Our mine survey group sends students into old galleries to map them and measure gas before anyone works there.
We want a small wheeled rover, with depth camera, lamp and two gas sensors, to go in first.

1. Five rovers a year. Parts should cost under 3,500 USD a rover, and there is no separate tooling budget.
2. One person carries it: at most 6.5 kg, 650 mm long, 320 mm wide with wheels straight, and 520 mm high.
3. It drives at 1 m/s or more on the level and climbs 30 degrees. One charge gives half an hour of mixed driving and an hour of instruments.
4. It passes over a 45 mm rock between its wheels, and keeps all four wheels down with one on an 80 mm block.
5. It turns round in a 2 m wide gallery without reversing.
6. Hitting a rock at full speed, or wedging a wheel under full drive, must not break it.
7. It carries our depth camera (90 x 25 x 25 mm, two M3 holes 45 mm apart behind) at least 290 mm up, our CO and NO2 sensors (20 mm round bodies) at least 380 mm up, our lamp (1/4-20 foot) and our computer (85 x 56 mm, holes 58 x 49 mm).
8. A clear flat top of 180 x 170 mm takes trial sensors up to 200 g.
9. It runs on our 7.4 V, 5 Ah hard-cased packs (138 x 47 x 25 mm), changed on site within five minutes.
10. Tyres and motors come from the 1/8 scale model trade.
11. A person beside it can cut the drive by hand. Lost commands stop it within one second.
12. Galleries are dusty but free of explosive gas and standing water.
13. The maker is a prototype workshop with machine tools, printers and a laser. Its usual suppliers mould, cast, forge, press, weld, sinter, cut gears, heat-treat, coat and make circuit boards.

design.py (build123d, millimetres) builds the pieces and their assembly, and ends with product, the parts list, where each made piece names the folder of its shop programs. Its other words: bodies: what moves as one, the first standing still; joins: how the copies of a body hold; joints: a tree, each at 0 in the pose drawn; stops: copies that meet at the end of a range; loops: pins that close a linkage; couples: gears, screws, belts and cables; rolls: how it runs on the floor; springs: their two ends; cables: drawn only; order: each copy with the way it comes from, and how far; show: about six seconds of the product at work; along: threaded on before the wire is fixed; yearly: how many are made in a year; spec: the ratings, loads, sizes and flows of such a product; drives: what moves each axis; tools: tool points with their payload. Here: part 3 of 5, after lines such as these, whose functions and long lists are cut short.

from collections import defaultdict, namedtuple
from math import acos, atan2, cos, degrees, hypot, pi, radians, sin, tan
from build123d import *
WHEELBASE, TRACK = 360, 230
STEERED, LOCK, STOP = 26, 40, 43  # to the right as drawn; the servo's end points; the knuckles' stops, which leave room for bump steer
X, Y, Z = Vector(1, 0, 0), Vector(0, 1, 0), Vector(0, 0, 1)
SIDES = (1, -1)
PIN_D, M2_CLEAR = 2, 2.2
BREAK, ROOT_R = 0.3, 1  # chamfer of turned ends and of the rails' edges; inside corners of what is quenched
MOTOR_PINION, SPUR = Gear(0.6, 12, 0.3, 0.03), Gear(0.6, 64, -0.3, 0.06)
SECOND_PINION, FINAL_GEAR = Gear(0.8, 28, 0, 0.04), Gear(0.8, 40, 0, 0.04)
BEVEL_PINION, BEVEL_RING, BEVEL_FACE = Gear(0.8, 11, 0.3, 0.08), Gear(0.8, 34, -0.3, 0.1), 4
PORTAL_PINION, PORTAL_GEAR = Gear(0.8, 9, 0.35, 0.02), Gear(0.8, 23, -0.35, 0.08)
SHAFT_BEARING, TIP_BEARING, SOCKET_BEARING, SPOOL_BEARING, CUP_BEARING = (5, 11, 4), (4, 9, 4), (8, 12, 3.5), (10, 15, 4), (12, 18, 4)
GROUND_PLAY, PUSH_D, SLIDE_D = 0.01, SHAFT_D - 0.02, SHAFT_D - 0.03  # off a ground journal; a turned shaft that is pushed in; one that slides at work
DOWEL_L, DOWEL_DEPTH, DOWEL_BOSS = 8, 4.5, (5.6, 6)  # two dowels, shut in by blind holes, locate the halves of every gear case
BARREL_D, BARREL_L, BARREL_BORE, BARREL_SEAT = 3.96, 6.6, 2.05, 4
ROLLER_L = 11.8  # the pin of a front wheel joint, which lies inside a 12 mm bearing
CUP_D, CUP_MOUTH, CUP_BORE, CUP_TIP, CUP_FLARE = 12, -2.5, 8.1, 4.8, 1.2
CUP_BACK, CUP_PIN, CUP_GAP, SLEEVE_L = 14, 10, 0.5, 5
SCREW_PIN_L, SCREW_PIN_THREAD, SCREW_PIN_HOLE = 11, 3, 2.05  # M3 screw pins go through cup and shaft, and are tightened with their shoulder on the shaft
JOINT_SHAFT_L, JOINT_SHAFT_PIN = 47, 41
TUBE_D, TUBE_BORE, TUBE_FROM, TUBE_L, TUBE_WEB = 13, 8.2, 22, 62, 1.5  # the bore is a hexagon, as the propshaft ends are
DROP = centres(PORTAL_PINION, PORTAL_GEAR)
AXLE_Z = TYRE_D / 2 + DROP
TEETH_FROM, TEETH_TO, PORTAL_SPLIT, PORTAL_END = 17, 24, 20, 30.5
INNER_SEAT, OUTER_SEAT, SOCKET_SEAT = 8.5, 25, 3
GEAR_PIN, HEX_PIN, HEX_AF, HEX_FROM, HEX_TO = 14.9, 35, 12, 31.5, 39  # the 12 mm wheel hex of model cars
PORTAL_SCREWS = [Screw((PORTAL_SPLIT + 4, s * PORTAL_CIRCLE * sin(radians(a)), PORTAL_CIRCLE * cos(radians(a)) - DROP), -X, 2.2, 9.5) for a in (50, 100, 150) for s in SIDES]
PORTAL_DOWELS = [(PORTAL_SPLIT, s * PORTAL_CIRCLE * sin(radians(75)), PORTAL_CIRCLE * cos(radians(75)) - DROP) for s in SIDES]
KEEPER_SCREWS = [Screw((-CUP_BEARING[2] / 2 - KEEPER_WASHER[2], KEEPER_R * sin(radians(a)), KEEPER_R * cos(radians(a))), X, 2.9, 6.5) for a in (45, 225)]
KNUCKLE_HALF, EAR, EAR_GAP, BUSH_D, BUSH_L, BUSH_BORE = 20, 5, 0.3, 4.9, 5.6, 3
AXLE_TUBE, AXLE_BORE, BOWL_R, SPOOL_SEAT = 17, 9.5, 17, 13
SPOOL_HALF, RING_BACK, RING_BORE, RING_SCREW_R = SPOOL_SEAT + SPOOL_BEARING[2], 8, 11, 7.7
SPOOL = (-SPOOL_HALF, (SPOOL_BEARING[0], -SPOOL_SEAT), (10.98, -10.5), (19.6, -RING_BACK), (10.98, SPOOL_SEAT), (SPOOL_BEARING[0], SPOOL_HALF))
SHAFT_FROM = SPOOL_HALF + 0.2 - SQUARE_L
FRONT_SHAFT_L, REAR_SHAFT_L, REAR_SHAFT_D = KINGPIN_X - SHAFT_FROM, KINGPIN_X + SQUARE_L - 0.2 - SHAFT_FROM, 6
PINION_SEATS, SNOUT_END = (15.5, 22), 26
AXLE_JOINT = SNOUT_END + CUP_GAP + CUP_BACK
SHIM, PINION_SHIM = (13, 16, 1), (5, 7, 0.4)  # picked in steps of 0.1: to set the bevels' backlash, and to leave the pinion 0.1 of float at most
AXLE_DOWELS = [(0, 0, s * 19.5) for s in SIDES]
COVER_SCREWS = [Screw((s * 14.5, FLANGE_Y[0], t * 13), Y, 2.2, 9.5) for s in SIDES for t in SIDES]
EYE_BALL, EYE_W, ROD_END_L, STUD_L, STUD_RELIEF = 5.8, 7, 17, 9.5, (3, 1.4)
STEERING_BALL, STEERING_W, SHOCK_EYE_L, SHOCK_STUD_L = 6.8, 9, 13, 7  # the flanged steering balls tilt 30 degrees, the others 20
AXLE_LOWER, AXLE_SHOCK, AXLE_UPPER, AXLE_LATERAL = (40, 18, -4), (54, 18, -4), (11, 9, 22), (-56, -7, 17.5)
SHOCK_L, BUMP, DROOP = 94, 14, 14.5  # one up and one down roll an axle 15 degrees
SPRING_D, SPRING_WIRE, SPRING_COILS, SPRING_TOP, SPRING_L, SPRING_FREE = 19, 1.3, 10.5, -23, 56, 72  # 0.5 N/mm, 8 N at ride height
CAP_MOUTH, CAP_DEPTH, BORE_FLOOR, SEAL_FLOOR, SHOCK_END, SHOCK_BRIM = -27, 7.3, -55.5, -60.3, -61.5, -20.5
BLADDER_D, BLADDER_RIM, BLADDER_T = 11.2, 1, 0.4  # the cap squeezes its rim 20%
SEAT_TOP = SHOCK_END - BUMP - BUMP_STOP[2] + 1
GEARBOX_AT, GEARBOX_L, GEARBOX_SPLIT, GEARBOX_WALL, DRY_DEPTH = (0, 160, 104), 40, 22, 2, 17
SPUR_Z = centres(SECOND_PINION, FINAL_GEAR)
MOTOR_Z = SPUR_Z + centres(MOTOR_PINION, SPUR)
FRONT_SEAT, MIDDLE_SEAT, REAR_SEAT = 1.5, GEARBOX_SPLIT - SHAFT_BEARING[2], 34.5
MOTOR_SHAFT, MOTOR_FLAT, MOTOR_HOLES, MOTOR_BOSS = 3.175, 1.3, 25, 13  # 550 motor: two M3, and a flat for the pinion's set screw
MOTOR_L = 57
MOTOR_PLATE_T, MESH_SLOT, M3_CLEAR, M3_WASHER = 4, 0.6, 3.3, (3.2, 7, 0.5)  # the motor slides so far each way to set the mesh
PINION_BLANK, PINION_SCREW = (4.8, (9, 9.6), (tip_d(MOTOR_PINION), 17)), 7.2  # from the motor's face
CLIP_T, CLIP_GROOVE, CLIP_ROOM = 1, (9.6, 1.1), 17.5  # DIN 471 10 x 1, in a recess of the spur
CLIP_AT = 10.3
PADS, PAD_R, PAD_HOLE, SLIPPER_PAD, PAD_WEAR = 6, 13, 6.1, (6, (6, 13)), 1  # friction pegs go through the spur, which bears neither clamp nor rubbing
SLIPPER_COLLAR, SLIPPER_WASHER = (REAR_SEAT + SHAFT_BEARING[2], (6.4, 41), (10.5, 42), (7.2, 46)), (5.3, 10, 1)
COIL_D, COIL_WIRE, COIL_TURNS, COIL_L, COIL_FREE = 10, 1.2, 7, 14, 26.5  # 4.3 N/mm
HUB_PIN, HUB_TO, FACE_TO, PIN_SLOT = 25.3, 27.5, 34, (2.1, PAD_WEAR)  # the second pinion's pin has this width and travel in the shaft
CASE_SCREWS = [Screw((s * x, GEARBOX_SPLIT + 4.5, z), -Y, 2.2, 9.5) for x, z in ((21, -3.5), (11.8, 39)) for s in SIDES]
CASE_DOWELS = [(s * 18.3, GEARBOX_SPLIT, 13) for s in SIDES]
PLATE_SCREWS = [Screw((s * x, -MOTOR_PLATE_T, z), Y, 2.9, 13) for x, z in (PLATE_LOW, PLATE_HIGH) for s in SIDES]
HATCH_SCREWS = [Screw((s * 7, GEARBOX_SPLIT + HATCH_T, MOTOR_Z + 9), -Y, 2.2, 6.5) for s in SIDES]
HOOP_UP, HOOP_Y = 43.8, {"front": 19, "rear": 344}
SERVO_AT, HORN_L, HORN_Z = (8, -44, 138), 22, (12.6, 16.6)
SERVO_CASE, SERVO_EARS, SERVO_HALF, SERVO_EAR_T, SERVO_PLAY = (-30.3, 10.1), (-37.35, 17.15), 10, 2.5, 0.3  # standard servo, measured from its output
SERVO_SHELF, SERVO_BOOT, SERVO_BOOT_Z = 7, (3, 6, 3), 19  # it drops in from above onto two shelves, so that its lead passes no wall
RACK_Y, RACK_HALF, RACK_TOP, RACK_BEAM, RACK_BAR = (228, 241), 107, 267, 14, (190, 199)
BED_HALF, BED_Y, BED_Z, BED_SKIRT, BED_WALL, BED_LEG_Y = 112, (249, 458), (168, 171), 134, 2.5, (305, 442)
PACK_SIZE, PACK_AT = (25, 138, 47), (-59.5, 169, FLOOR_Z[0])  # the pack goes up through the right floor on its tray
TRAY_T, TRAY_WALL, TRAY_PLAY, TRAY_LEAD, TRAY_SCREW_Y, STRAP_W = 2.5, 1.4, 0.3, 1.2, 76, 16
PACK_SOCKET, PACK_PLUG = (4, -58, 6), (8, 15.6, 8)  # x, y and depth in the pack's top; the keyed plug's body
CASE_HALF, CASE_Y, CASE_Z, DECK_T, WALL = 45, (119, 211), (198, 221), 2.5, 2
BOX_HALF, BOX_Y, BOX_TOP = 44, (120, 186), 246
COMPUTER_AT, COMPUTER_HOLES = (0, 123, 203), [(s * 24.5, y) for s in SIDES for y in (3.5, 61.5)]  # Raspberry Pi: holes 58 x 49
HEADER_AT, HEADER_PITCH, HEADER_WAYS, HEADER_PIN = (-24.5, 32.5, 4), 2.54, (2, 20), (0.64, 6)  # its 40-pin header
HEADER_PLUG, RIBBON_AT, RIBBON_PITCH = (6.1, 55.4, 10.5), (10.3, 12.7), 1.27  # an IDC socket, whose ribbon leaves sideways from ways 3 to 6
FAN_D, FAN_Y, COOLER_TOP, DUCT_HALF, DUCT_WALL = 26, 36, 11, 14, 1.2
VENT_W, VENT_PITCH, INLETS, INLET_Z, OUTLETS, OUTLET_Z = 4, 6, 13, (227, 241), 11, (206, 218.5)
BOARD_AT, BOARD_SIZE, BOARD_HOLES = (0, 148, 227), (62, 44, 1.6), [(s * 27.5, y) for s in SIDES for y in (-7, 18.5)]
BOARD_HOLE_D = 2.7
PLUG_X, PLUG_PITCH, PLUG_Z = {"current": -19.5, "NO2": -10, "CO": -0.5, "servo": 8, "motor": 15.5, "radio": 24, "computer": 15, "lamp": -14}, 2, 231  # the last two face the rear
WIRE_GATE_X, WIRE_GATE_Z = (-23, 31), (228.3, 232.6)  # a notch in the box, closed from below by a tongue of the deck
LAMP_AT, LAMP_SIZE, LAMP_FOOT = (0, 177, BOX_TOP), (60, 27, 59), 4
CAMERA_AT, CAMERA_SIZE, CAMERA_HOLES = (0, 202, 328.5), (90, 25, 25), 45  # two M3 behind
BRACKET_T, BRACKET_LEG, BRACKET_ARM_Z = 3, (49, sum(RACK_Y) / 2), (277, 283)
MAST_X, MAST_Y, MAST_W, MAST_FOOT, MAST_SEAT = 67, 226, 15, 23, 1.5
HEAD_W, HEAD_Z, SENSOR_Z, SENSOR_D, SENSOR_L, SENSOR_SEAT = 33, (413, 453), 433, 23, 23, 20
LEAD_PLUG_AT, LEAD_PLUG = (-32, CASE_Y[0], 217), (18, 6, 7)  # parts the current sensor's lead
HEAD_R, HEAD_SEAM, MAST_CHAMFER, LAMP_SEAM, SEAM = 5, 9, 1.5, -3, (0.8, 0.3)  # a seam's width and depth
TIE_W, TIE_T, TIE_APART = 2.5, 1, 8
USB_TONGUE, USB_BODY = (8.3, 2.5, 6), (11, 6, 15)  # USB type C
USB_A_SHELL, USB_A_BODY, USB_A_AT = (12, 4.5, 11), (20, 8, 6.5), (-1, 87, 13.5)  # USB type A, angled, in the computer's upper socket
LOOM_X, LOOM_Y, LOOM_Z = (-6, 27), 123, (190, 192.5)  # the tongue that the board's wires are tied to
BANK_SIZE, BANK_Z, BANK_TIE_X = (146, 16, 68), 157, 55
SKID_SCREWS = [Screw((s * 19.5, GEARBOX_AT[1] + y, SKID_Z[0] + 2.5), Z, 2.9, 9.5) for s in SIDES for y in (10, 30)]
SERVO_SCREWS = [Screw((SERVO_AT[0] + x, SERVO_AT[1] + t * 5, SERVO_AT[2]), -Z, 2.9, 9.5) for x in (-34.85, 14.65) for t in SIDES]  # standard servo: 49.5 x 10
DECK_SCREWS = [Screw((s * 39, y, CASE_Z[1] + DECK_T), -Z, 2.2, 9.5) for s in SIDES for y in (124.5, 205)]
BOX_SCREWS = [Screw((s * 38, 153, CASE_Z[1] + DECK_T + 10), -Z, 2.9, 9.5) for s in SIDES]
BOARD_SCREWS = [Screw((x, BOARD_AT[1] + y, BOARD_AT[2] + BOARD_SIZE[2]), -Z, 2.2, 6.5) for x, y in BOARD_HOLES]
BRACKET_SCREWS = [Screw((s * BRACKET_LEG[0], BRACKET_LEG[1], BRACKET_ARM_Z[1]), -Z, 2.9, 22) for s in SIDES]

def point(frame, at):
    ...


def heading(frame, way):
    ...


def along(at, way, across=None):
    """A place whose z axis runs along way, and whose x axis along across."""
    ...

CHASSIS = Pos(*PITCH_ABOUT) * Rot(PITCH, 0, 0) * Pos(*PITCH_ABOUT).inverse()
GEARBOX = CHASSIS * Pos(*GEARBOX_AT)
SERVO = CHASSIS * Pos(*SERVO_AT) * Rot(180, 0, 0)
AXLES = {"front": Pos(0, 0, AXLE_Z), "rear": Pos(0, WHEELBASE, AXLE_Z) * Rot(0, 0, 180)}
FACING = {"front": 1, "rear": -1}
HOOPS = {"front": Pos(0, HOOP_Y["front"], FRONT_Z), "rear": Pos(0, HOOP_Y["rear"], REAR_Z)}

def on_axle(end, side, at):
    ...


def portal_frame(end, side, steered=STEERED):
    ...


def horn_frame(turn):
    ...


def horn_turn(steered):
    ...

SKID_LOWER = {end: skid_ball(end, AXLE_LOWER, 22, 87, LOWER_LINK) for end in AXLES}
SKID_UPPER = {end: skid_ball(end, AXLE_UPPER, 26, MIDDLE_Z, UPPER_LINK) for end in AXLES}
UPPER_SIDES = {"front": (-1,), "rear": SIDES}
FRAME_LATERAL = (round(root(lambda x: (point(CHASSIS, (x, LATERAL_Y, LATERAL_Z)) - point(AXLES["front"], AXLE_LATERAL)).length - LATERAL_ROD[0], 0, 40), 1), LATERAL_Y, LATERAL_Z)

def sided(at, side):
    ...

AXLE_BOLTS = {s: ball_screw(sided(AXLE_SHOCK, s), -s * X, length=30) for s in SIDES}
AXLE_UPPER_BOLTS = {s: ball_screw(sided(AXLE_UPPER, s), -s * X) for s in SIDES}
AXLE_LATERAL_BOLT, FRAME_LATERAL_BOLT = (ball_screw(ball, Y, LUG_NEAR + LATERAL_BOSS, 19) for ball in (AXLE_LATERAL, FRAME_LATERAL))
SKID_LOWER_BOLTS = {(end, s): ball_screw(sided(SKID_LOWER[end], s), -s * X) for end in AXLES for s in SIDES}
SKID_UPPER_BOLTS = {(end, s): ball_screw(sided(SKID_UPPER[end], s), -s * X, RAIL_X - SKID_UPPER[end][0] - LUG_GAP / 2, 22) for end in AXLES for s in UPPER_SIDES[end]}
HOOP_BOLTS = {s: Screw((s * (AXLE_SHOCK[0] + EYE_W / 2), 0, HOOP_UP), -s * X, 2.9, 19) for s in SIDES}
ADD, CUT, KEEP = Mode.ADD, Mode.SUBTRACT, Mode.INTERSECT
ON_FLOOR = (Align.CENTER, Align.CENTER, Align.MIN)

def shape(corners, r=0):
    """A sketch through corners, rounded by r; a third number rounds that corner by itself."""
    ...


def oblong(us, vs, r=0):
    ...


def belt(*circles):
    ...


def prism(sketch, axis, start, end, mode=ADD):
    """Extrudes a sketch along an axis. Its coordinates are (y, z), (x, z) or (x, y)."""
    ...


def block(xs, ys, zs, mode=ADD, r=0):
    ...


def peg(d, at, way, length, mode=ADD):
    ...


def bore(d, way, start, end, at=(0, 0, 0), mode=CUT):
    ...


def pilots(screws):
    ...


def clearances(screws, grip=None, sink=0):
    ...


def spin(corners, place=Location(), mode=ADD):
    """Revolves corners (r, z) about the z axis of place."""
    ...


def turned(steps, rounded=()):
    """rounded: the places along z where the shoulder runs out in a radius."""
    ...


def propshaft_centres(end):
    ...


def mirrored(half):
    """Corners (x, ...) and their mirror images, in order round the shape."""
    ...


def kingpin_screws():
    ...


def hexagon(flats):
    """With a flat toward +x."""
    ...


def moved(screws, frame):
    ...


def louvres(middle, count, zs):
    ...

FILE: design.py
def make_deck():
    low, top = CASE_Z[1], CASE_Z[1] + DECK_T
    fan_y, sole, outer = COMPUTER_AT[1] + FAN_Y, COMPUTER_AT[2] + COOLER_TOP + 0.5, DUCT_HALF + DUCT_WALL
    with BuildPart() as deck:
        block((-CASE_HALF, CASE_HALF), CASE_Y, (low, top), r=3)
        for s in BOARD_SCREWS:
            peg(5.6, (*s.at[:2], top), Z, BOARD_AT[2] - top)
        for s in BOX_SCREWS:
            peg(7, (*s.at[:2], top), Z, 7)
        block((WIRE_GATE_X[0] + 0.3, WIRE_GATE_X[1] - 0.3), (BOX_Y[0], BOX_Y[0] + WALL), (top, WIRE_GATE_Z[0]))
        block((-outer, outer), (fan_y - outer, BOX_Y[1] - WALL + DUCT_WALL), (sole, low), r=4)  # the fan's duct
        block((-DUCT_HALF, DUCT_HALF), (fan_y - DUCT_HALF, BOX_Y[1] - WALL), (sole + DUCT_WALL, top), CUT, r=4 - DUCT_WALL)
        bore(FAN_D, Z, sole, top, (0, fan_y, 0))
        block((16.5, 27.5), (176, 182), (low, top), CUT, r=1)  # the header's ribbon comes up here with its plug
        pilots(BOARD_SCREWS + BOX_SCREWS)
        clearances(DECK_SCREWS)
    return deck.part


def make_box():
    (front, rear), low, w = BOX_Y, CASE_Z[1] + DECK_T, BOX_HALF
    with BuildPart() as box:
        block((-w, w), BOX_Y, (low, BOX_TOP), r=2.5)
        chamfer(box.edges().group_by(Axis.Z)[-1], 0.6)
        block((WALL - w, w - WALL), (front + WALL, rear - WALL), (low, BOX_TOP - 2.5), CUT, r=1)
        for s in BOX_SCREWS:
            peg(9, (*s.at[:2], low + 7), Z, BOX_TOP - low - 8)
        prism(oblong(WIRE_GATE_X, (low - 3, WIRE_GATE_Z[1]), 1.7), "y", front, front + WALL, CUT)  # comes down over the plugged-in wires to the chassis
        block((PLUG_X["lamp"] - VENT_W / 2, PLUG_X["lamp"] + VENT_W / 2), (rear - WALL, rear), (low, PLUG_Z), CUT)  # one louvre is open below, for the lamp's lead
        prism(louvres(PLUG_X["lamp"] + 2 * VENT_PITCH, INLETS, INLET_Z), "y", rear - WALL, rear, CUT)
        for s in SIDES:
            block((s * 9.15, s * 12), (LAMP_AT[1] - 7, LAMP_AT[1] + 7), (BOX_TOP, BOX_TOP + 2.5))  # cheeks that keep the lamp's foot from turning
        bore(6.6, Z, BOX_TOP - 3, BOX_TOP, (*LAMP_AT[:2], 0))  # 1/4-20 tripod screw
        clearances(BOX_SCREWS, 3, sink=15)
    return box.part


def make_interface_board():
    with BuildPart() as board:
        with BuildSketch():
            Rectangle(*BOARD_SIZE[:2])
            with Locations(*BOARD_HOLES):
                Circle(BOARD_HOLE_D / 2, mode=CUT)
        extrude(amount=BOARD_SIZE[2])
    return board.part


def stadium(width, height, z=0):
    return belt((height / 2 - width / 2, z, height / 2), (width / 2 - height / 2, z, height / 2))


def make_camera_bracket():
    (_, y, z), (leg_x, leg_y), (low, top) = CAMERA_AT, BRACKET_LEG, BRACKET_ARM_Z
    with BuildPart() as bracket:
        prism(stadium(CAMERA_SIZE[0], CAMERA_SIZE[2], z), "y", y, y + BRACKET_T)
        prism(shape([(-16, low), (16, low), (16, 304), (34, 311), (34, z), (-34, z), (-34, 311), (-16, 304)]), "y", y, y + BRACKET_T)
        block((-2, 2), (y, y + 10), (low, z))
        for s in SIDES:
            prism(belt((s * 8, y + 6.5, 6), (s * (leg_x - 0.5), leg_y - 1, 4.5)), "z", low, top)
            block((s * (leg_x - 3.7), s * (leg_x + 3.7)), RACK_Y, (RACK_TOP, top), r=2)
            prism(belt((s * 24, y + 3.8, 3.5), (s * 49, y + 12, 2)), "z", 309.5, 314.5)  # horns for a lead's spare length
            bore(3.4, Y, y, y + BRACKET_T, (s * CAMERA_HOLES / 2, 0, z))
        clearances(BRACKET_SCREWS)
    return bracket.part


def seam(section, y, spared=None):
    """A shallow groove round a section (x, z)."""
    with BuildSketch() as line:
        offset(section, 1)
        offset(section, -SEAM[1], mode=CUT)
        if spared:
            add(spared, mode=CUT)
    prism(line.sketch, "y", y, y + SEAM[0], CUT)


def make_mast():
    low, half = RACK_TOP - MAST_SEAT, MAST_W / 2
    with BuildPart() as mast:
        prism(shape(mirrored([(half, low), (half, HEAD_Z[0], 1.5), (HEAD_W / 2, HEAD_Z[0], HEAD_R), (HEAD_W / 2, HEAD_Z[1], HEAD_R)])), "y", 0, MAST_W)
        faces = mast.faces().sort_by(Axis.Y)
        chamfer([edge for face in (faces[0], faces[-1]) for edge in face.edges().sort_by(Axis.Z)[1:]], MAST_CHAMFER)
        prism(oblong((-MAST_FOOT / 2, MAST_FOOT / 2), (low, low + 3)), "y", 0, MAST_W)
        seam(oblong((-HEAD_W / 2, HEAD_W / 2), HEAD_Z, HEAD_R), HEAD_SEAM, oblong((-half - 2, half + 2), (low, SENSOR_Z)))
        bore(SENSOR_SEAT + 0.6, Y, 0, MAST_W, (0, 0, SENSOR_Z))
        block((-2.2, 2.2), (MAST_W - 5, MAST_W), (low + 12, SENSOR_Z), CUT)  # the lead's groove
        for s in SIDES:
            for z in (low + 45, HEAD_Z[0] - 10):
                prism(shape([(s * 2.2, MAST_W), (s * 0.8, MAST_W), (s * 0.8, MAST_W - 0.6), (s * 2.2, MAST_W - 2)]), "z", z, z + 6)  # lips that keep the lead in
            block((s * TIE_APART / 2 - 1.6, s * TIE_APART / 2 + 1.6), (0, MAST_W), (low + 3, low + 4.8), CUT)
    return mast.part


# ---- bought pieces
def make_tapping_screw(d, length):
    head, high = {2.2: (4.2, 1.8), 2.9: (5.5, 2.4)}[d]
    with BuildPart() as screw:
        spin([(0, -length), (0.1 * d, -length), (d / 2, 0.8 * d - length), (d / 2, 0), (head / 2, 0), (head / 2, 0.58 * high), (head / 3, high), (0, high)])
        with Locations((0, 0, high), Pos(0, 0, high) * Rot(0, 0, 90)):
            Box(0.9 * d, 0.22 * d, high, mode=CUT)
    return screw.part


def make_socket_screw(d, length, head, high, key, domed=False):
    with BuildPart() as screw:
        crown = [(head / 2, 0.25), (0.44 * head, 0.5 * high), (0.24 * head, high)] if domed else [(head / 2, 0.9 * high), (head / 2 - 0.1 * high, high)]
        spin([(0, -length), (0.38 * d, -length), (d / 2, 0.12 * d - length), (d / 2, 0), (head / 2, 0), *crown, (0, high)])
        prism(hexagon(key), "z", 0.45 * high, high, CUT)
    return screw.part


def make_lock_nut(d, flats, steel, high):
    with BuildPart() as nut:
        prism(hexagon(flats), "z", 0, steel)
        if high > steel:
            spin([(0, steel), (0.47 * flats, steel), (0.4 * flats, high), (0, high)])
        bore(d, Z, 0, high)
    return nut.part


def make_pin(length):
    with BuildPart() as pin:
        Cylinder(PIN_D / 2, length, align=ON_FLOOR)
        chamfer(pin.edges().filter_by(GeomType.CIRCLE), 0.2)
    return pin.part


def make_spring_pin(length, wall=0.4, slot=0.24):
    with BuildPart() as pin:
        with Locations((0, 0, -length / 2)):
            Cylinder(PIN_D / 2, length)
            chamfer(pin.edges().filter_by(GeomType.CIRCLE), 0.45, 0.5 * wall)
            Cylinder(PIN_D / 2 - wall, length, mode=CUT)
        with Locations((0, -PIN_D / 2, -length / 2)):
            Box(slot, PIN_D, length, mode=CUT)
    return pin.part


def make_washer(hole, outside, thick):
    with BuildPart() as washer:
        Cylinder(outside / 2, thick, align=ON_FLOOR)
        bore(hole, Z, 0, thick)
    return washer.part


def make_circlip():
    r, band, lug_high, lug_wide, gap, hole = CLIP_GROOVE[0] / 2, 1.8, 3.3, 3, 2.4, 1.5
    lug_x = (gap + lug_wide) / 2
    with BuildPart() as clip:
        with BuildSketch():
            with Locations((0, 0.2 * band)):
                Circle(r + 0.8 * band)
            add(oblong((-gap / 2 - lug_wide, gap / 2 + lug_wide), (-r - lug_high, 0)))
            Circle(r + lug_high, mode=KEEP)
            Circle(r, mode=CUT)
            add(oblong((-gap / 2, gap / 2), (-2 * r, 0)), mode=CUT)
            with Locations(*[(s * lug_x, -r - 1.2) for s in SIDES]):
                Circle(hole / 2, mode=CUT)
        extrude(amount=CLIP_T)
    return clip.part


def make_insert(d, length):
    with BuildPart() as insert:
        bore(d + 1, Z, -length, 0, mode=ADD)
        bore(d, Z, -length, 0)
    return insert.part


def make_inner_ring(d, outside, width):
    with BuildPart() as ring:
        Cylinder(d / 2 + 0.16 * (outside - d), width, align=ON_FLOOR)
        bore(d, Z, 0, width)
    return ring.part


def make_outer_ring(d, outside, width):
    inner, land, r = d / 2 + 0.16 * (outside - d) + 0.04, outside / 2 - 0.16 * (outside - d), outside / 2
    with BuildPart() as ring:  # with its balls and seals
        spin([(inner, 0.2), (land, 0.2), (land, 0), (r - 0.15, 0), (r, 0.15), (r, width - 0.15), (r - 0.15, width), (land, width), (land, width - 0.2), (inner, width - 0.2)])
    return ring.part


def make_o_ring(inside, cord):
    with BuildPart() as ring:
        Torus((inside + cord) / 2, cord / 2)
    return ring.part


def make_rod_end(ball, length, stud):
    r, floor = ball / 2 + 1.5, stud + 0.8 - length
    with BuildPart() as end:
        prism(belt((0, 0, r), (0, -7, 2.4)), "y", -1.4, 1.4)
        spin([(0, -length), (3.2, -length), (3.2, max(floor - 0.6, -r - 2.1)), (1.4, -r - 0.2), (0, -r - 0.2)])
        bore(4, Z, -length, floor)
        Sphere(ball / 2 + 0.03, mode=CUT)
    return end.part


def make_steering_ball():
    with BuildPart() as ball:
        Sphere(STEERING_BALL / 2)
        Cylinder(1.9, STEERING_W)
        bore(7, Z, -STEERING_W / 2, 0.6 - STEERING_W / 2, mode=ADD)  # the flange bears on the arm
        bore(3, Z, -STEERING_W, STEERING_W)
    return ball.part


def make_bladder():
    r, t = BLADDER_D / 2, BLADDER_T
    with BuildPart() as bladder:  # half rolled back, as it is at ride height
        spin([(0, 0), (2, 0), (3, -1), (3.8, -1), (4.3, 0), (r, 0), (r, BLADDER_RIM), (4.3, BLADDER_RIM), (3.55, t - 1), (3.15, t - 1), (2.15, t), (0, t)])
    return bladder.part


def make_set_screw(length, pin=0):
    with BuildPart() as screw:
        turned((-length, (3, 0)))
        if pin:
            turned((-pin, (PIN_D, 1 - length)))
        prism(hexagon(1.5), "z", -1.2, 0, CUT)
    return screw.part


def make_rod_end_ball():
    with BuildPart() as ball:
        Sphere(EYE_BALL / 2)
        Cylinder(1.9, EYE_W)
        bore(3, Z, -EYE_W, EYE_W)
    return ball.part


def make_motor():
    with BuildPart() as motor:
        spin([(0, -MOTOR_L - 3), (6.5, -MOTOR_L - 3), (6.5, -MOTOR_L), (17.4, -MOTOR_L), (17.4, 7 - MOTOR_L), (17.9, 7 - MOTOR_L), (17.9, 0, 0.9), (6.5, 0), (6.5, 4.5), (0, 4.5)])
        bore(MOTOR_SHAFT + 0.04, Z, -5.5, 4.5)
        for s in SIDES:
            bore(3, Z, -5.5, 0, (s * MOTOR_HOLES / 2, 0, 0))
            block((s * 11.6, s * 12), (-1.8, 1.8), (-MOTOR_L - 6, -MOTOR_L))  # terminals
            block((-6, 6), (s * 16, s * 20), (-18, -6), CUT)  # its fan blows out here
    return motor.part


def make_motor_shaft():
    with BuildPart() as spindle:
        bore(MOTOR_SHAFT, Z, -5.4, 16, mode=ADD)
        block((MOTOR_FLAT, MOTOR_SHAFT), (-2, 2), (5, 16), CUT)
    return spindle.part


def make_servo_case():
    with BuildPart() as case:
        block(SERVO_CASE, (-SERVO_HALF, SERVO_HALF), (-26.7, 10), r=1)
        block(SERVO_EARS, (-SERVO_HALF, SERVO_HALF), (0, SERVO_EAR_T), r=1.6)
        prism(stadium(*SERVO_BOOT[1:], -SERVO_BOOT_Z), "x", SERVO_CASE[1], SERVO_CASE[1] + SERVO_BOOT[0])  # the lead's strain relief
        bore(13, Z, 10, 11.6, mode=ADD)
        bore(6, Z, 9.6, 11.6)
        for s in SERVO_SCREWS:
            bore(4.4, Z, 0, SERVO_EAR_T, (s.at[0] - SERVO_AT[0], s.at[1] - SERVO_AT[1], 0))
    return case.part


def make_servo_output():
    with BuildPart() as output:  # 25-tooth spline
        bore(5.9, Z, 9.6, 15.4, mode=ADD)
        bore(3, Z, 9.9, 15.4)
    return output.part


def make_servo_horn():
    with BuildPart() as horn:
        prism(belt((0, 0, 5.5), (HORN_L, 0, 3.2)), "z", *HORN_Z)
        bore(5.9, Z, HORN_Z[0], 15.4)
        bore(3.2, Z, *HORN_Z)
        bore(3, Z, *HORN_Z, (HORN_L, 0, 0))
    return horn.part


def finned_case(width, length, high, fins):
    with BuildPart() as case:
        block((-width / 2, width / 2), (-length / 2, length / 2), (0, high), r=1.5)
        with Locations((0, 0, high)), GridLocations(1, (length - 4) / fins, 1, fins):
            Box(width - 5, (length - 4) / fins / 2, 8, mode=CUT)
    return case.part


def make_speed_controller():
    return finned_case(36, 32, 22, 8)


def make_converter():
    return finned_case(30, 30, 20, 7)


def plain_case(width, length, high, r):
    with BuildPart() as case:
        Box(width, length, high, align=ON_FLOOR)
        fillet(case.edges().filter_by(Axis.Z), r)
    return case.part


def make_receiver():
    return plain_case(24, 35, 13, 2)


def make_current_sensor():
    return plain_case(13, 31, 14, 1)


def make_fuse_holder():
    return plain_case(14, 30, 20, 3)


def pack_poles(start, end, mode, grip=0):
    """The outline of the pack's plug: two bevelled corners key it."""
    w, length = PACK_PLUG[0] / 2 - 1 + grip, PACK_PLUG[1] / 2 - 1 + grip
    x, y, _ = PACK_SOCKET
    prism(shape([(x + a, y + b) for a, b in ((-w, -length), (w, -length), (w, length - 2), (w - 2, length), (2 - w, length), (-w, length - 2))]), "z", start, end, mode)


def make_drive_pack():
    with BuildPart() as pack:
        add(plain_case(*PACK_SIZE, 3))
        pack_poles(PACK_SIZE[2] - PACK_SOCKET[2], PACK_SIZE[2], CUT)
    return pack.part


def make_pack_plug():
    (x, y, depth), (w, length, high), top = PACK_SOCKET, PACK_PLUG, PACK_SIZE[2]
    with BuildPart() as plug:
        block((x - w / 2, x + w / 2), (y - length / 2, y + length / 2), (top, top + high), r=1)
        pack_poles(top - depth, top, ADD, 0.02)
        for s in SIDES:
            bore(3.4, Z, top - depth, top + high, (x, y + s * 3.5, 0))  # the two leads
    return plug.part


USB_SOCKETS = {"Camera": along((-CAMERA_SIZE[0] / 2, -10, 0), -X, Y), "Lamp": along((-14, LAMP_SIZE[1] - 10, 16), Y, X),
               "Power bank": along((65, 0, 51), -Y, Z), "Computer": along((29, 11.2, 3.1), X, Y)}


def usb_tongue(place, mode):
    extrude(place * stadium(*USB_TONGUE[:2]), -USB_TONGUE[2], mode=mode)


def make_usb_plug():
    with BuildPart() as plug:
        prism(stadium(*USB_BODY[:2]), "z", 0, USB_BODY[2])
        usb_tongue(Location(), ADD)
        bore(4.1, Z, 0.4, USB_BODY[2])  # its lead
    return plug.part


def make_supply_plug():
    with BuildPart() as plug:
        block((-5.5, 13), (-USB_BODY[1] / 2, USB_BODY[1] / 2), (0, 7), r=1.5)
        usb_tongue(Location(), ADD)
        bore(3.1, X, 0, 13, (0, 0, 3.5))  # its lead
    return plug.part


def usb_a_shell(mode):
    w, high, deep = USB_A_SHELL
    x, y, z = USB_A_AT
    block((x - w / 2, x + w / 2), (y - deep, y), (z - high / 2, z + high / 2), mode)


def make_angled_plug():
    (w, high, deep), (x, y, z) = USB_A_BODY, USB_A_AT
    with BuildPart() as plug:
        block((x + high - w, x + high), (y, y + deep), (z - high / 2, z + high / 2), r=1.5)
        usb_a_shell(ADD)
        bore(4.1, X, x + high - w, x, (0, y + deep / 2, z))  # its lead
    return plug.part


def make_power_bank():
    with BuildPart() as bank:
        prism(oblong((-BANK_SIZE[0] / 2, BANK_SIZE[0] / 2), (0, BANK_SIZE[2]), 7), "y", 0, BANK_SIZE[1])
        fillet(bank.edges().group_by(Axis.Y)[0] + bank.edges().group_by(Axis.Y)[-1], 3)
        usb_tongue(USB_SOCKETS["Power bank"], CUT)
    return bank.part


def strap(corners, axis, width, thick):
    """A band drawn tight round corners."""
    with BuildSketch() as band:
        offset(shape(corners), thick)
        add(shape(corners), mode=CUT)
    prism(band.sketch, axis, -width / 2, width / 2)


def make_pack_strap():
    with BuildPart() as band:
        w, top = PACK_SIZE[0] / 2, PACK_SIZE[2]
        strap([(-w, -TRAY_T), (w, -TRAY_T), (w, top), (-w, top)], "y", STRAP_W, 1.2)
    return band.part


def make_mast_tie():
    low, top = RACK_TOP - RACK_BEAM, RACK_TOP - MAST_SEAT + 3
    with BuildPart() as tie:
        strap([(RACK_Y[0], low), (RACK_Y[1], low), (RACK_Y[1], top), (MAST_Y, top), (MAST_Y, top - 3)], "x", TIE_W, TIE_T)
        block((-2.3, 2.3), (RACK_Y[0] - 5, RACK_Y[0] - 0.9), (low - 1, low + 3.6), r=0.8)  # head
        block((-TIE_W / 2, TIE_W / 2), (RACK_Y[0] - 3.6, RACK_Y[0] - 2.6), (low - 6, low))  # tail
    return tie.part


def make_loom_tie():
    (left, right), (low, top) = LOOM_X, LOOM_Z
    with BuildPart() as tie:
        strap([(left, low - 2.1), (right, low - 2.1), (right, top), (left, top)], "y", TIE_W, TIE_T)
        block((left - 5, left - 0.9), (-2.3, 2.3), (low - 2, top), r=0.8)  # head
    return tie.part


def make_bank_tie():
    front, back, top = RACK_Y[1] + 0.3, RACK_Y[1] + 0.3 + BANK_SIZE[1], BANK_Z + BANK_SIZE[2]
    with BuildPart() as tie:
        strap([(front, BANK_Z), (back, BANK_Z), (back, top), (front, top), (RACK_Y[0], RACK_BAR[1]), (RACK_Y[0], RACK_BAR[0]), (front, BED_Z[1] + 1)], "x", 3.6, TIE_T)
        block((-3, 3), (back - 9, back - 3), (top + 0.5, top + 5), r=1)  # head
    return tie.part


def make_motor_switch():
    with BuildPart() as switch:  # the panel's face is z = 0
        turned((-25, (14, -18), (16, 0), (19, 4), (15, 8)))
    return switch.part


def make_switch_nut():
    return make_lock_nut(16, 18.5, 2.5, 2.5)


def header_pins(size, length, mode):
    """The last pin, a spare, is clipped off and its way is blanked: that keys the plug."""
    ways = GridLocations(HEADER_PITCH, HEADER_PITCH, *HEADER_WAYS).local_locations
    with Locations(HEADER_AT), Locations(*ways[:-1]):
        Box(size, size, length, align=ON_FLOOR, mode=mode)


def make_header_plug():
    (x, y, z), (w, length, high), (first, level) = HEADER_AT, HEADER_PLUG, RIBBON_AT
    with BuildPart() as plug:
        block((x - w / 2, x + w / 2), (y - length / 2, y + length / 2), (z, z + high))
        header_pins(HEADER_PIN[0], HEADER_PIN[1] + 0.5, CUT)
        block((x, x + w), (first - RIBBON_PITCH / 2, first + 3.5 * RIBBON_PITCH), (level - RIBBON_PITCH / 2, level + RIBBON_PITCH / 2), CUT)  # its ribbon
    return plug.part


def make_lead_plug():
    length, deep, high = LEAD_PLUG
    with BuildPart() as plug:
        prism(oblong((-deep, 0), (-high / 2, high / 2), 1.2), "x", -length / 2, 1)
        prism(oblong((0.6 - deep, -0.6), (0.8 - high / 2, high / 2 - 0.8), 0.8), "x", 1, length / 2)
        bore(2.1, X, -length, length, (0, -deep / 2, 0))  # its lead
    return plug.part


def make_computer():
    with BuildPart() as computer:
        block((-28, 28), (0, 85), (0, 1.5), r=3)
        for x, w, high in ((17.8, 16, 13.5), (-1, 14.5, 16), (-19, 14.5, 16)):
            block((x - w / 2, x + w / 2), (69, 87), (1.5, 1.5 + high))  # network and USB sockets
        block(*[(middle - count * HEADER_PITCH / 2, middle + count * HEADER_PITCH / 2) for middle, count in zip(HEADER_AT, HEADER_WAYS)], (1.5, HEADER_AT[2]))
        header_pins(*HEADER_PIN, ADD)
        block((22, 29), (6.7, 15.7), (1.5, 4.7))  # supply socket
        usb_tongue(USB_SOCKETS["Computer"], CUT)
        usb_a_shell(CUT)
        block((-19, 18), (9, 56), (1.5, COOLER_TOP), r=2)  # cooler
        bore(FAN_D, Z, 4, COOLER_TOP, (0, FAN_Y, 0))
        with Locations((0, FAN_Y, 4)), GridLocations(3, 1, 8, 1):
            Box(2, 28, 6, align=(Align.CENTER, Align.MAX, Align.MIN), mode=CUT)  # between its fins
        for x, y in COMPUTER_HOLES:
            bore(2.7, Z, 0, 1.5, (x, y, 0))
    return computer.part


def make_lamp():
    w, deep, high = LAMP_SIZE
    with BuildPart() as lamp:
        section = oblong((-w / 2, w / 2), (LAMP_FOOT, LAMP_FOOT + high), 6)
        prism(section, "y", -10, deep - 10)
        fillet(lamp.edges().group_by(Axis.Y)[0] + lamp.edges().group_by(Axis.Y)[-1], 2.5)
        seam(section, LAMP_SEAM)
        block((-9, 9), (-7, 8), (0, LAMP_FOOT), r=1.5)
        prism(oblong((3 - w / 2, w / 2 - 3), (LAMP_FOOT + 3, LAMP_FOOT + high - 3), 3.5), "y", -10, -8, CUT)
        for s in SIDES:
            block((s * (w / 2 - 1), s * w / 2), (1, 12), (24, 40), CUT)  # accessory shoes
        bore(6.35, Z, 0, 8)
        usb_tongue(USB_SOCKETS["Lamp"], CUT)
    return lamp.part


def make_lamp_diffuser():
    w, _, high = LAMP_SIZE
    with BuildPart() as diffuser:
        prism(oblong((3 - w / 2, w / 2 - 3), (LAMP_FOOT + 3, LAMP_FOOT + high - 3), 3.5), "y", -11, -8)
        fillet(diffuser.edges().group_by(Axis.Y)[0], 0.8)
    return diffuser.part


CAMERA_EYES = ((-31.5, 7), (-10, 10), (17.5, 7), (32, 6))  # right imager, projector, left imager, colour imager


def make_camera():
    w, deep, high = CAMERA_SIZE
    with BuildPart() as camera:
        loft([Plane.XZ.offset(-y) * stadium(w - 2 * less, high - 2 * less) for y, less in ((-deep, 2), (3 - deep, 0.8), (10 - deep, 0), (-4, 0), (0, 0.6))], ruled=True)
        prism(stadium(w - 8, high - 8), "y", -deep, 1.5 - deep, CUT)
        for s in SIDES:
            bore(3, Y, -4, 0, (s * CAMERA_HOLES / 2, 0, 0))
            block((-29, 29), (4 - deep, 6.5 - deep), (s * (high / 2 - 2), s * high), CUT, r=1.2)  # vents
        usb_tongue(USB_SOCKETS["Camera"], CUT)
    return camera.part


def make_camera_glass():
    w, deep, high = CAMERA_SIZE
    with BuildPart() as glass:
        prism(stadium(w - 8, high - 8), "y", -deep, 1.5 - deep)
        for x, d in CAMERA_EYES:
            bore(d, Y, -deep, 1.5 - deep, (x, 0, 0))
    return glass.part


def make_camera_lens(d):
    with BuildPart() as lens:
        spin([(0, 0), (d / 2, 0), (d / 2, 1.3), (d / 4, 0.7), (d / 5, 1.1), (0, 1.3)])
    return lens.part


def make_gas_sensor():
    with BuildPart() as cell:  # the mast's face is z = 0
        turned((4 - MAST_W, (SENSOR_SEAT, 0), (SENSOR_D, 8), (SENSOR_D - 1.5, 9.5), (SENSOR_D, SENSOR_L - 6), (18, SENSOR_L - 1.5)))
    return cell.part


def make_gas_sensor_cap():
    with BuildPart() as cap:
        spin([(9, SENSOR_L - 6), (SENSOR_D / 2, SENSOR_L - 6), (SENSOR_D / 2, SENSOR_L, 1.5), (7.5, SENSOR_L), (7.5, SENSOR_L - 1.5), (9, SENSOR_L - 1.5)])
    return cap.part


def make_gas_sensor_filter():
    with BuildPart() as disc:
        bore(15, Z, SENSOR_L - 1.5, SENSOR_L - 0.2, mode=ADD)
    return disc.part

# ---- where every copy goes, what it moves with, and the order of assembly
# Metal threads without a lock nut take medium thread-locker, but for those of the pack's tray. Steel gears and joints are greased; motor pinion, spur and slipper run dry.
PLACES, BODIES, JOINS, JOINTS, LOOPS, COUPLES, STOPS, SPRINGS = defaultdict(list), {"frame": []}, [], [], [], [], [], []
SCREW_SIZES, PINS = set(), defaultdict(set)


def listed(vector):
    return [round(v, 4) + 0.0 for v in vector]


def copy(piece, place, body="frame"):
    PLACES[piece].append(place)
    BODIES.setdefault(body, []).append(f"{piece}-{len(PLACES[piece])}")
    return BODIES[body][-1]


def put(*copies, way=None, travel=25, **more):
    return [{"put": list(copies), **({"from": listed(way.normalized()), "travel": travel} if way else {}), **more}]


def group(name, steps, way=None, travel=25, **more):
    return [{"group": name, "steps": steps}, *put("@" + name, way=way, travel=travel, **more)]


def join(how, first, *others):
    JOINS.extend([first, other, how] for other in others)


def joint(name, kind, on, moves, at, axis, **more):
    JOINTS.append({"name": name, "type": kind, "on": on, "moves": moves, "at": listed(at), "axis": listed(axis), **more})


def loop(first, second, at, axis=Z, **more):
    LOOPS.append({"between": [first, second], "at": listed(at), "axis": listed(axis), **more})


def cross_pin(barrel, cup, centre, cup_way, pin_way):
    """The pin of a universal joint's cup bears at the mouth of the barrel's bore, and passes the torque about the cup's axis. The barrel is free to slide along it."""
    loop(barrel, cup, centre + pin_way * (BARREL_D / 2 - BREAK), cup_way, type="slot", along=listed(pin_way))


def screw_in(screws, frame=CHASSIS, body="frame", more=1):
    steps = []
    for s in moved(screws, frame):
        SCREW_SIZES.add((s.d, s.length))
        steps += put(copy(f"Screw {s.d}x{s.length}", along(s.at, -s.way), body), way=-s.way, travel=s.length + more)
    return steps


def drive_in(piece, at, way, body, travel):
    """A machine screw or nut, which comes from the side that way points to."""
    return put(copy(piece, along(at, way), body), way=way, travel=travel)


def pin_in(length, at, way, body, *tight_in, kind="Spring pin"):
    """Spring pins lock hubs to shafts; a barrel swings on a hardened dowel or needle roller."""
    PINS[kind].add(length)
    pin = copy(f"{kind} 2x{length}", along(at - way * length / 2, -way if kind == "Spring pin" else way), body)
    join("press", pin, *tight_in)  # an m6 dowel is a light drive fit
    return put(pin, way=way, travel=length + 2)


def dowels_in(places, frame, way, body, case):
    return [step for at in places for step in pin_in(DOWEL_L, point(frame, at), way, body, case, kind="Dowel pin")]


def screw_pin(at, body):
    return drive_in("Screw pin", at + X * (PUSH_D / 2 + SCREW_PIN_THREAD), X, body, SCREW_PIN_L + 1)


def bearing(size, frame, start, case, case_body, spindle, spindle_body):
    """A bearing on the z axis of frame, bonded in its case unless it floats, or a cover or washers shut it in.
    With no spindle named, the shaft slides through the inner ring, which is captive between a shoulder and a hub."""
    place, name = frame * Pos(0, 0, start), f"Bearing {size[0]}x{size[1]}"
    outer, inner = copy(name + " outer", place, case_body), copy(name + " inner", place, spindle_body)
    if case:
        join("glue", outer, case)
    if spindle:
        join("press", inner, spindle)  # pressed on the portal pinions; elsewhere a push fit against a shoulder
    return outer, inner


def melt_in(insert, at, way, host, body="frame"):
    """A brass insert, whose mouth looks along way."""
    brass = copy(f"Insert M{insert[0]}x{insert[1]}", along(at, way), body)
    join("press", brass, host)  # knurled, and set in with heat
    return put(brass, way=way, travel=insert[1] + 2)


def fit_gearbox():
    back, side = heading(GEARBOX, Y), heading(GEARBOX, X)
    low, middle, top = (along(point(GEARBOX, (0, y, z)), back, side) for y, z in ((0, 0), (0, SPUR_Z), (-MOTOR_PLATE_T, MOTOR_Z)))  # their y points down
    front, rear, rotor = copy("Gearbox front", GEARBOX), copy("Gearbox rear", GEARBOX), top * Rot(0, 0, -90)
    motor, spindle, pinion = copy("Motor", top), copy("Motor shaft", rotor, "rotor"), copy("Motor pinion", rotor, "rotor")
    wheel = middle * Rot(0, 0, 180 / SPUR.teeth)
    middle *= Rot(0, 0, 180 / SECOND_PINION.teeth)
    spur_shaft, second, spur = copy("Spur shaft", middle, "spur shaft"), copy("Second pinion", middle, "spur shaft"), copy("Spur", wheel, "spur shaft")
    output, final = copy("Output shaft", low, "output shaft"), copy("Final gear", low, "output shaft")
    steps = put(front) + put(*bearing(SHAFT_BEARING, middle, MIDDLE_SEAT, front, "frame", None, "spur shaft"), way=back)
    steps += put(*bearing(SHAFT_BEARING, low, FRONT_SEAT, front, "frame", None, "output shaft"), way=back)
    clip = copy("Circlip", middle * Pos(0, 0, CLIP_AT), "spur shaft")
    join("snap", clip, spur_shaft)
    slipper = put(spur_shaft) + put(spur, way=back, travel=60) + put(clip, way=back, travel=56)
    slipper += put(*[copy("Slipper pad", wheel * place, "spur shaft") for place in PolarLocations(PAD_R, PADS)], way=back)
    slipper += put(copy("Slipper plate", middle, "spur shaft"), way=back, travel=54)
    steps += group("slipper", slipper, -back, 67) + put(second, way=back, travel=45)
    steps += pin_in(8, point(middle, (0, 0, HUB_PIN)), heading(middle, X), "spur shaft", second)
    steps += group("output", put(output) + put(final, way=back, travel=30) + pin_in(10, point(low, (0, 0, HUB_PIN)), side, "output shaft", final, output), back, 48)
    lid = put(rear) + put(*bearing(SHAFT_BEARING, middle, REAR_SEAT, None, "frame", None, "spur shaft"), way=-back)
    lid += put(*bearing(SHAFT_BEARING, low, REAR_SEAT, rear, "frame", None, "output shaft"), way=-back)
    steps += dowels_in(CASE_DOWELS, GEARBOX, back, "frame", front) + group("gearbox lid", lid, back, 45) + screw_in(CASE_SCREWS, GEARBOX)
    coil = SLIPPER_COLLAR[2][1]
    for piece, z in (("Slipper collar", 0), ("Slipper spring", coil), ("Slipper washer", coil + COIL_L), ("Slipper nut", coil + COIL_L + SLIPPER_WASHER[2])):
        steps += put(copy(piece, middle * Pos(0, 0, z), "spur shaft"), way=back, travel=28)
    steps += put(copy("Motor plate", GEARBOX * Rot(90, 0, 0)), way=-back) + screw_in(PLATE_SCREWS, GEARBOX)
    drive = put(motor, spindle) + put(pinion, way=back, travel=13) + drive_in("Set screw M3x3", point(rotor, (MOTOR_FLAT + 3, 0, PINION_SCREW)), heading(rotor, X), "rotor", 5)
    steps += group("motor", drive, -back, 18)
    for s in SIDES:
        at = point(top, (s * MOTOR_HOLES / 2, 0, MOTOR_PLATE_T))
        steps += drive_in("Washer M3", at, back, "frame", 25) + drive_in("Screw M3x8", at + back * M3_WASHER[2], back, "frame", 32)
    steps += put(copy("Pinion cover", GEARBOX), way=back, travel=5) + screw_in(HATCH_SCREWS, GEARBOX)
    joint("traction", "hinge", "frame", "output shaft", point(low, (0, 0, GEARBOX_L / 2)), back, after={**AT_REST, "steering": 0})
    joint("spur shaft", "hinge", "frame", "spur shaft", point(middle, (0, 0, GEARBOX_L / 2)), back)
    joint("rotor", "hinge", "frame", "rotor", top.position, back)
    COUPLES.append({"follows": "spur shaft", "drive": "traction", "ratio": -FINAL_GEAR.teeth / SECOND_PINION.teeth, "between": [second, final]})
    COUPLES.append({"follows": "rotor", "drive": "spur shaft", "ratio": -SPUR.teeth / MOTOR_PINION.teeth, "between": [pinion, spur]})  # the spur drives its shaft through the slipper
    return group("gearbox", steps, heading(CHASSIS, Z), 45) + screw_in(SKID_SCREWS)


def fit_joint(name, centre, pin_way, cup, cup_way, ball, shaft_way):
    """Barrel and cup go on a ball; cup_way and shaft_way point from the centre into each."""
    barrel_way = shaft_way.cross(pin_way)
    barrel = copy("Joint barrel", along(centre, barrel_way, pin_way), name + " barrel")
    return put(ball) + put(barrel, way=barrel_way, travel=10) + put(cup, way=cup_way, travel=10), barrel_way


def sleeve_on(cup, centre, cup_way, body):
    """The joint's pin, and the sleeve that keeps it from walking out."""
    sleeve = copy("Joint sleeve", along(centre - cup_way * (SLEEVE_L / 2 - BREAK), cup_way), body)
    join("press", sleeve, cup)  # shrunk on
    return pin_in(CUP_D, centre, X, body, cup, kind="Dowel pin") + put(sleeve, way=cup_way, travel=CUP_BACK + SLEEVE_L)


def fit_propshaft(end):
    top, low = propshaft_centres(end)
    down, into_box, into_axle = (low - top).normalized(), heading(GEARBOX, Y) * FACING[end], Y * -FACING[end]
    upper, lower, pinion = f"{end} propshaft", f"{end} propshaft slider", f"{end} pinion"
    cups = copy("Joint cup", along(top, into_box, X), "output shaft"), copy("Joint cup", along(low, into_axle, X), pinion)
    balls = copy("Propshaft end", along(top, down, X), upper), copy("Propshaft end", along(low, -down, X), lower)
    tube = copy("Propshaft tube", along(top, down, X), upper)
    first, across = fit_joint(f"{end} upper", top, X, cups[0], into_box, balls[0], down)
    second, _ = fit_joint(f"{end} lower", low, X, cups[1], into_axle, balls[1], -down)
    steps = first + sleeve_on(cups[0], top, into_box, "output shaft") + put(tube, way=down, travel=30) + pin_in(12, top + down * JOINT_SHAFT_PIN, X, upper, balls[0], tube)
    steps += group(lower, second + sleeve_on(cups[1], low, into_axle, pinion), down, 32)
    lean = round(down.get_angle(-into_box)) * -FACING[end]
    joint(f"{end} upper pin", "hinge", "output shaft", f"{end} upper barrel", top, X, range=[lean - 25, lean + 25])
    joint(f"{end} upper barrel", "hinge", f"{end} upper barrel", upper, top, across, range=[-25, 25])
    tip = (low - top).length - JOINT_SHAFT_L
    joint(f"{end} plunge", "slide", upper, lower, low - down * JOINT_SHAFT_PIN, down, range=[round(JOINT_SHAFT_L + TUBE_WEB - tip, 1), 6], comes_out=True)  # the links keep it engaged
    joint(f"{end} lower barrel", "hinge", lower, f"{end} lower barrel", low, across, range=[-25, 25])
    loop(lower, pinion, low, into_axle, type="ball")  # the cup centres the ball
    cross_pin(f"{end} lower barrel", pinion, low, into_axle, X)
    return group(upper, steps, -into_box, 12) + screw_pin(top + into_box * CUP_PIN, "output shaft")


def rod_end(kind, at, outward, bolt_way, body, held_by):
    across = bolt_way.cross(outward).normalized()
    return copy(kind, along(at, outward, across), body), copy(kind + " ball", along(at, bolt_way), held_by)


def link_up(piece, body, first, second, swing=(-20, 20), ends="Rod end", tilt=20):
    """A rod with its two ends; first and second are (ball's centre, its bolt's direction, the body that holds it)."""
    way = (second[0] - first[0]).normalized()
    steps = put(copy(piece, along(first[0] + way * ROD_END_L, way), body))
    for (at, bolt_way, held_by), outward in ((first, -way), (second, way)):
        steps += put(*rod_end(ends, at, outward, bolt_way, body, held_by), way=outward, travel=STUD_L + 2)
    joint(body, "ball", first[2], body, first[0], way, range={"tilt": list(swing), "lean": [-tilt, tilt], "turn": [-tilt, tilt]})
    return steps


def fit_links(end):
    axle, steps = f"{end} axle", []
    for kind, sides, on_skid, at, bolts, way in (("lower", SIDES, SKID_LOWER, AXLE_LOWER, SKID_LOWER_BOLTS, -Z), ("upper", UPPER_SIDES[end], SKID_UPPER, AXLE_UPPER, SKID_UPPER_BOLTS, -Y * FACING[end])):
        for s in sides:
            body, ball = f"{end} {NAMED[s]} {kind} link", on_axle(end, s, at)
            link = link_up(f"{kind.title()} link", body, (point(CHASSIS, sided(on_skid[end], s)), X, "frame"), (ball, X, axle))
            steps += group(body, link, way, 20) + screw_in([bolts[end, s]])
            if (kind, s) == ("lower", 1):
                joint(axle, "ball", body, axle, ball, Y, range=[-20, 20])
            else:
                loop(body, axle, ball, type="ball")
    return steps


def fit_shock(end, side):
    name, axle = f"{end} {NAMED[side]} shock", f"{end} axle"
    top, low = point(CHASSIS * HOOPS[end], (side * AXLE_SHOCK[0], 0, HOOP_UP)), on_axle(end, side, AXLE_SHOCK)
    up, rod = (top - low).normalized(), name + " rod"
    upper, lower = along(top, up, X), along(low + up * SHOCK_L, up, X)
    body, guide, cap = (copy(piece, upper, name) for piece in ("Shock body", "Shock guide", "Shock cap"))
    stem, piston, perch = (copy(piece, lower, rod) for piece in ("Shock rod", "Shock piston", "Spring seat"))
    spring = copy("Shock spring", lower * Pos(0, 0, SPRING_TOP - SPRING_L), rod)
    join("glue", guide, body)
    steps = put(body)
    for k in range(2):
        steps += put(copy("Shock seal", upper * Pos(0, 0, SEAL_FLOOR + 0.8 + 1.6 * k), name), way=up, travel=40)
    steps += put(guide, way=up, travel=36) + group(rod, put(stem) + put(piston, way=up, travel=8), up, 68)
    steps += put(copy("Shock bladder", upper * Pos(0, 0, SHOCK_BRIM), name), way=up, travel=8) + put(cap, way=up, travel=8)
    rubber = copy("Bump stop", lower * Pos(0, 0, SEAT_TOP), rod)
    steps += put(rubber, way=-up, travel=16) + put(spring, way=-up, travel=68) + put(perch, way=-up, travel=16)
    join("press", rubber, stem)
    steps += put(*rod_end("Shock eye", top, up, X, name, "frame"), way=up, travel=12) + put(*rod_end("Shock eye", low, -up, X, rod, axle), way=-up, travel=12)
    joint(name + " top", "ball", "frame", name, top, up, range=[-20, 20])
    joint(name, "slide", name, rod, point(upper, (0, 0, SEAL_FLOOR)), up, range=[-DROOP, BUMP])
    loop(rod, axle, low, type="ball")
    STOPS.extend([{"joint": name, "at": BUMP, "between": [rubber, body]}, {"joint": name, "at": -DROOP, "between": [piston, guide]}])
    SPRINGS.append({"copy": spring, "from": [name, listed(point(upper, (0, 0, SPRING_TOP)))], "to": [rod, listed(point(lower, (0, 0, SPRING_TOP - SPRING_L)))]})
    return group(name, steps, Y * FACING[end], 12) + screw_in([HOOP_BOLTS[side]], CHASSIS * HOOPS[end]) + screw_in([AXLE_BOLTS[side * FACING[end]]], AXLES[end], axle)


def hub_frame(end, side):
    frame = portal_frame(end, side)
    return along(point(frame, (0, 0, -DROP)), heading(frame, X), -Z) * Rot(0, 0, -360 / PORTAL_GEAR.teeth)


def fit_portal(end, side, case, case_body, pinion, pinion_body):
    """The stub axle with its gear, the cover and the hex go on the inner half of the case."""
    frame, hub, wheel = portal_frame(end, side), hub_frame(end, side), f"{end} {NAMED[side]} wheel"
    out, across = heading(frame, X), heading(hub, X)
    cover, stub, gear, drive = copy("Portal cover", frame, case_body), *(copy(piece, hub, wheel) for piece in ("Stub axle", "Portal gear", "Wheel hex"))
    steps = put(*bearing(SHAFT_BEARING, hub, INNER_SEAT, case, case_body, None, wheel), way=out)
    steps += group(wheel + " stub", put(stub) + put(gear, way=out, travel=42) + pin_in(8, point(hub, (0, 0, GEAR_PIN)), across, wheel, gear, stub), out, 25)
    lid = put(cover) + put(*bearing(SHAFT_BEARING, hub, OUTER_SEAT, cover, case_body, None, wheel), way=-out, travel=12)
    lid += put(*bearing(TIP_BEARING, along(frame.position, out), OUTER_SEAT, cover, case_body, None, pinion_body), way=-out, travel=12)
    steps += dowels_in(PORTAL_DOWELS, frame, out, case_body, case) + group(wheel + " cover", lid, out, 36) + screw_in(PORTAL_SCREWS, frame, case_body)
    steps += put(drive, way=out, travel=27) + pin_in(HEX_AF, point(hub, (0, 0, HEX_PIN)), across, wheel, drive, stub)
    axis = out * side
    joint(wheel, "hinge", case_body, wheel, point(hub, (0, 0, PORTAL_SPLIT)), axis)
    COUPLES.append({"follows": wheel, "drive": pinion_body, "ratio": -PORTAL_PINION.teeth / PORTAL_GEAR.teeth, "between": [gear, pinion]})
    return steps


def fit_axle(end):
    frame, body, pinion_body, spool_body = AXLES[end], f"{end} axle", f"{end} pinion", f"{end} spool"
    inward, left = heading(frame, Y), heading(frame, X)
    beam = copy(f"{end.title()} axle", frame, body)
    snout, tube = along(frame.position, -inward, -left), along(frame.position, left, inward)
    pinion, spool, ring = copy("Bevel pinion", snout, pinion_body), copy("Spool", tube, spool_body), copy("Ring gear", tube * Rot(0, 0, -180 / BEVEL_RING.teeth), spool_body)
    steps = put(beam)
    for y, way in zip(PINION_SEATS, (-inward, inward)):
        steps += put(*bearing(SHAFT_BEARING, along(frame.position, inward), y, beam, body, None, pinion_body), way=way)
    steps += put(pinion, way=-inward, travel=40) + drive_in("Pinion shim", point(frame, (0, SNOUT_END, 0)), inward, pinion_body, 12)
    carrier = put(spool) + put(ring, way=left, travel=30)
    for k in range(3):
        carrier += drive_in("Screw M2x6", point(tube * Rot(0, 0, 120 * k), (RING_SCREW_R, 0, SPOOL[2][1])), -left, spool_body, 12)
    for start, way in ((-SPOOL_HALF, -left), (SPOOL_SEAT, left)):
        carrier += put(*bearing(SPOOL_BEARING, tube, start, None, body, spool, spool_body), way=way, travel=8)
    steps += group(spool_body, carrier, -inward, 30)
    steps += put(*[copy("Spool shim", tube * Pos(0, 0, start), body) for start in (-SPOOL_HALF - SHIM[2], SPOOL_HALF)], way=-inward)
    steps += dowels_in(AXLE_DOWELS, frame, -inward, body, beam) + put(copy("Axle cover", frame, body), way=-inward) + screw_in(COVER_SCREWS, frame, body)
    joint(pinion_body, "hinge", body, pinion_body, point(frame, (0, PINION_SEATS[1], 0)), Y)
    joint(spool_body, "hinge", body, spool_body, frame.position, X)
    COUPLES.append({"follows": spool_body, "drive": pinion_body, "ratio": BEVEL_PINION.teeth / BEVEL_RING.teeth, "between": [ring, pinion]})
    for s in SIDES if end == "rear" else ():
        portal = along(portal_frame(end, s).position, X * s, -Z)
        gear = copy("Rear portal pinion", portal, spool_body)
        steps += put(copy("Rear half shaft", along((s * SHAFT_FROM, WHEELBASE, AXLE_Z), X * s, Z), spool_body), way=X * s, travel=95)
        steps += put(*bearing(SOCKET_BEARING, portal, SOCKET_SEAT, beam, body, gear, spool_body), way=X * s) + put(gear, way=X * s)
        steps += fit_portal(end, s, beam, body, gear, spool_body)
    steps = group(body, steps, -inward, 30) + screw_pin(point(frame, (0, AXLE_JOINT - CUP_PIN, 0)), pinion_body)
    return steps + screw_in([AXLE_UPPER_BOLTS[s] for s in UPPER_SIDES[end]], frame, body)


def fit_knuckle(side):
    name, frame = NAMED[side], portal_frame("front", side)
    body, pinion_body, centre, out = f"{name} knuckle", f"{name} portal pinion", frame.position, heading(frame, X)
    case, axis = copy(f"{name.title()} knuckle", frame, body), along(centre, out, -Z)
    pinion, half = copy("Front portal pinion", axis, pinion_body), copy("Front half shaft", along(centre, -side * X, Z), "front spool")
    drive, across = fit_joint(name, centre, Z, pinion, out, half, -side * X)
    drive += pin_in(ROLLER_L, centre, Z, pinion_body, kind="Needle roller")  # the bearing shuts it in
    drive += put(*bearing(CUP_BEARING, axis, -CUP_BEARING[2] / 2, None, body, pinion, pinion_body), path=[listed(-out * 4.8), listed(out * 4.8 - side * X * 7.5), listed(-side * X * FRONT_SHAFT_L)])
    steps = put(case) + group(name + " half shaft", drive, -out, 36)
    for s in KEEPER_SCREWS:
        at = (s.at[0], side * s.at[1], s.at[2])
        steps += put(copy("Keeper washer", frame * along(at, X), body), way=-out, travel=4) + screw_in([s._replace(at=at)], frame, body)
    joint(body, "hinge", "front axle", body, centre, Z, range=[STEERED - STOP, STEERED + STOP])
    STOPS.extend({"joint": body, "at": STEERED + s * STOP, "between": [case, "Front axle-1"]} for s in SIDES)
    joint(pinion_body, "hinge", body, pinion_body, point(axis, (0, 0, TEETH_FROM)), out * side)
    joint(f"{name} barrel", "hinge", "front spool", f"{name} barrel", centre, across, range=[-STOP, STOP])
    cross_pin(f"{name} barrel", pinion_body, centre, out, Z)
    steps = group(body, steps + fit_portal("front", side, case, body, pinion, pinion_body), side * X, 80)
    for s in SIDES:
        steps += put(copy("Kingpin bush", along(centre + Z * s * KNUCKLE_HALF, Z * s), body), way=Z * s, travel=6)
    return steps + screw_in(kingpin_screws(), frame, body)


def fit_servo():
    down, horn = heading(SERVO, Z), horn_frame(horn_turn(STEERED))
    steps = put(copy("Servo case", SERVO), copy("Servo output", horn, "horn"), way=-down, travel=45) + screw_in(SERVO_SCREWS)
    steps += put(copy("Servo horn", horn, "horn"), way=down, travel=6) + drive_in("Screw M3x6", point(horn, (0, 0, HORN_Z[1])), down, "horn", 8)
    join("press", "Servo horn-1", "Servo output-1")  # a 25-tooth spline under a screw
    joint("steering", "hinge", "frame", "horn", point(horn, (0, 0, 11)), down, range=[round(horn_turn(a) - horn_turn(STEERED)) for a in (LOCK, -LOCK)], after=AT_REST)
    return steps


def fit_lateral_rod():
    ball = point(AXLES["front"], AXLE_LATERAL)
    link = link_up("Lateral rod", "lateral rod", (point(CHASSIS, FRAME_LATERAL), heading(CHASSIS, Y), "frame"), (ball, Y, "front axle"))
    loop("lateral rod", "front axle", ball, type="ball")
    return group("lateral rod", link, turn={"at": listed(ball), "axis": listed(heading(CHASSIS, Y)), "angle": 7}, path=[[14, 0, 3], [0, -30, 0]]) + screw_in([FRAME_LATERAL_BOLT], more=30) + screw_in([AXLE_LATERAL_BOLT], AXLES["front"], "front axle")
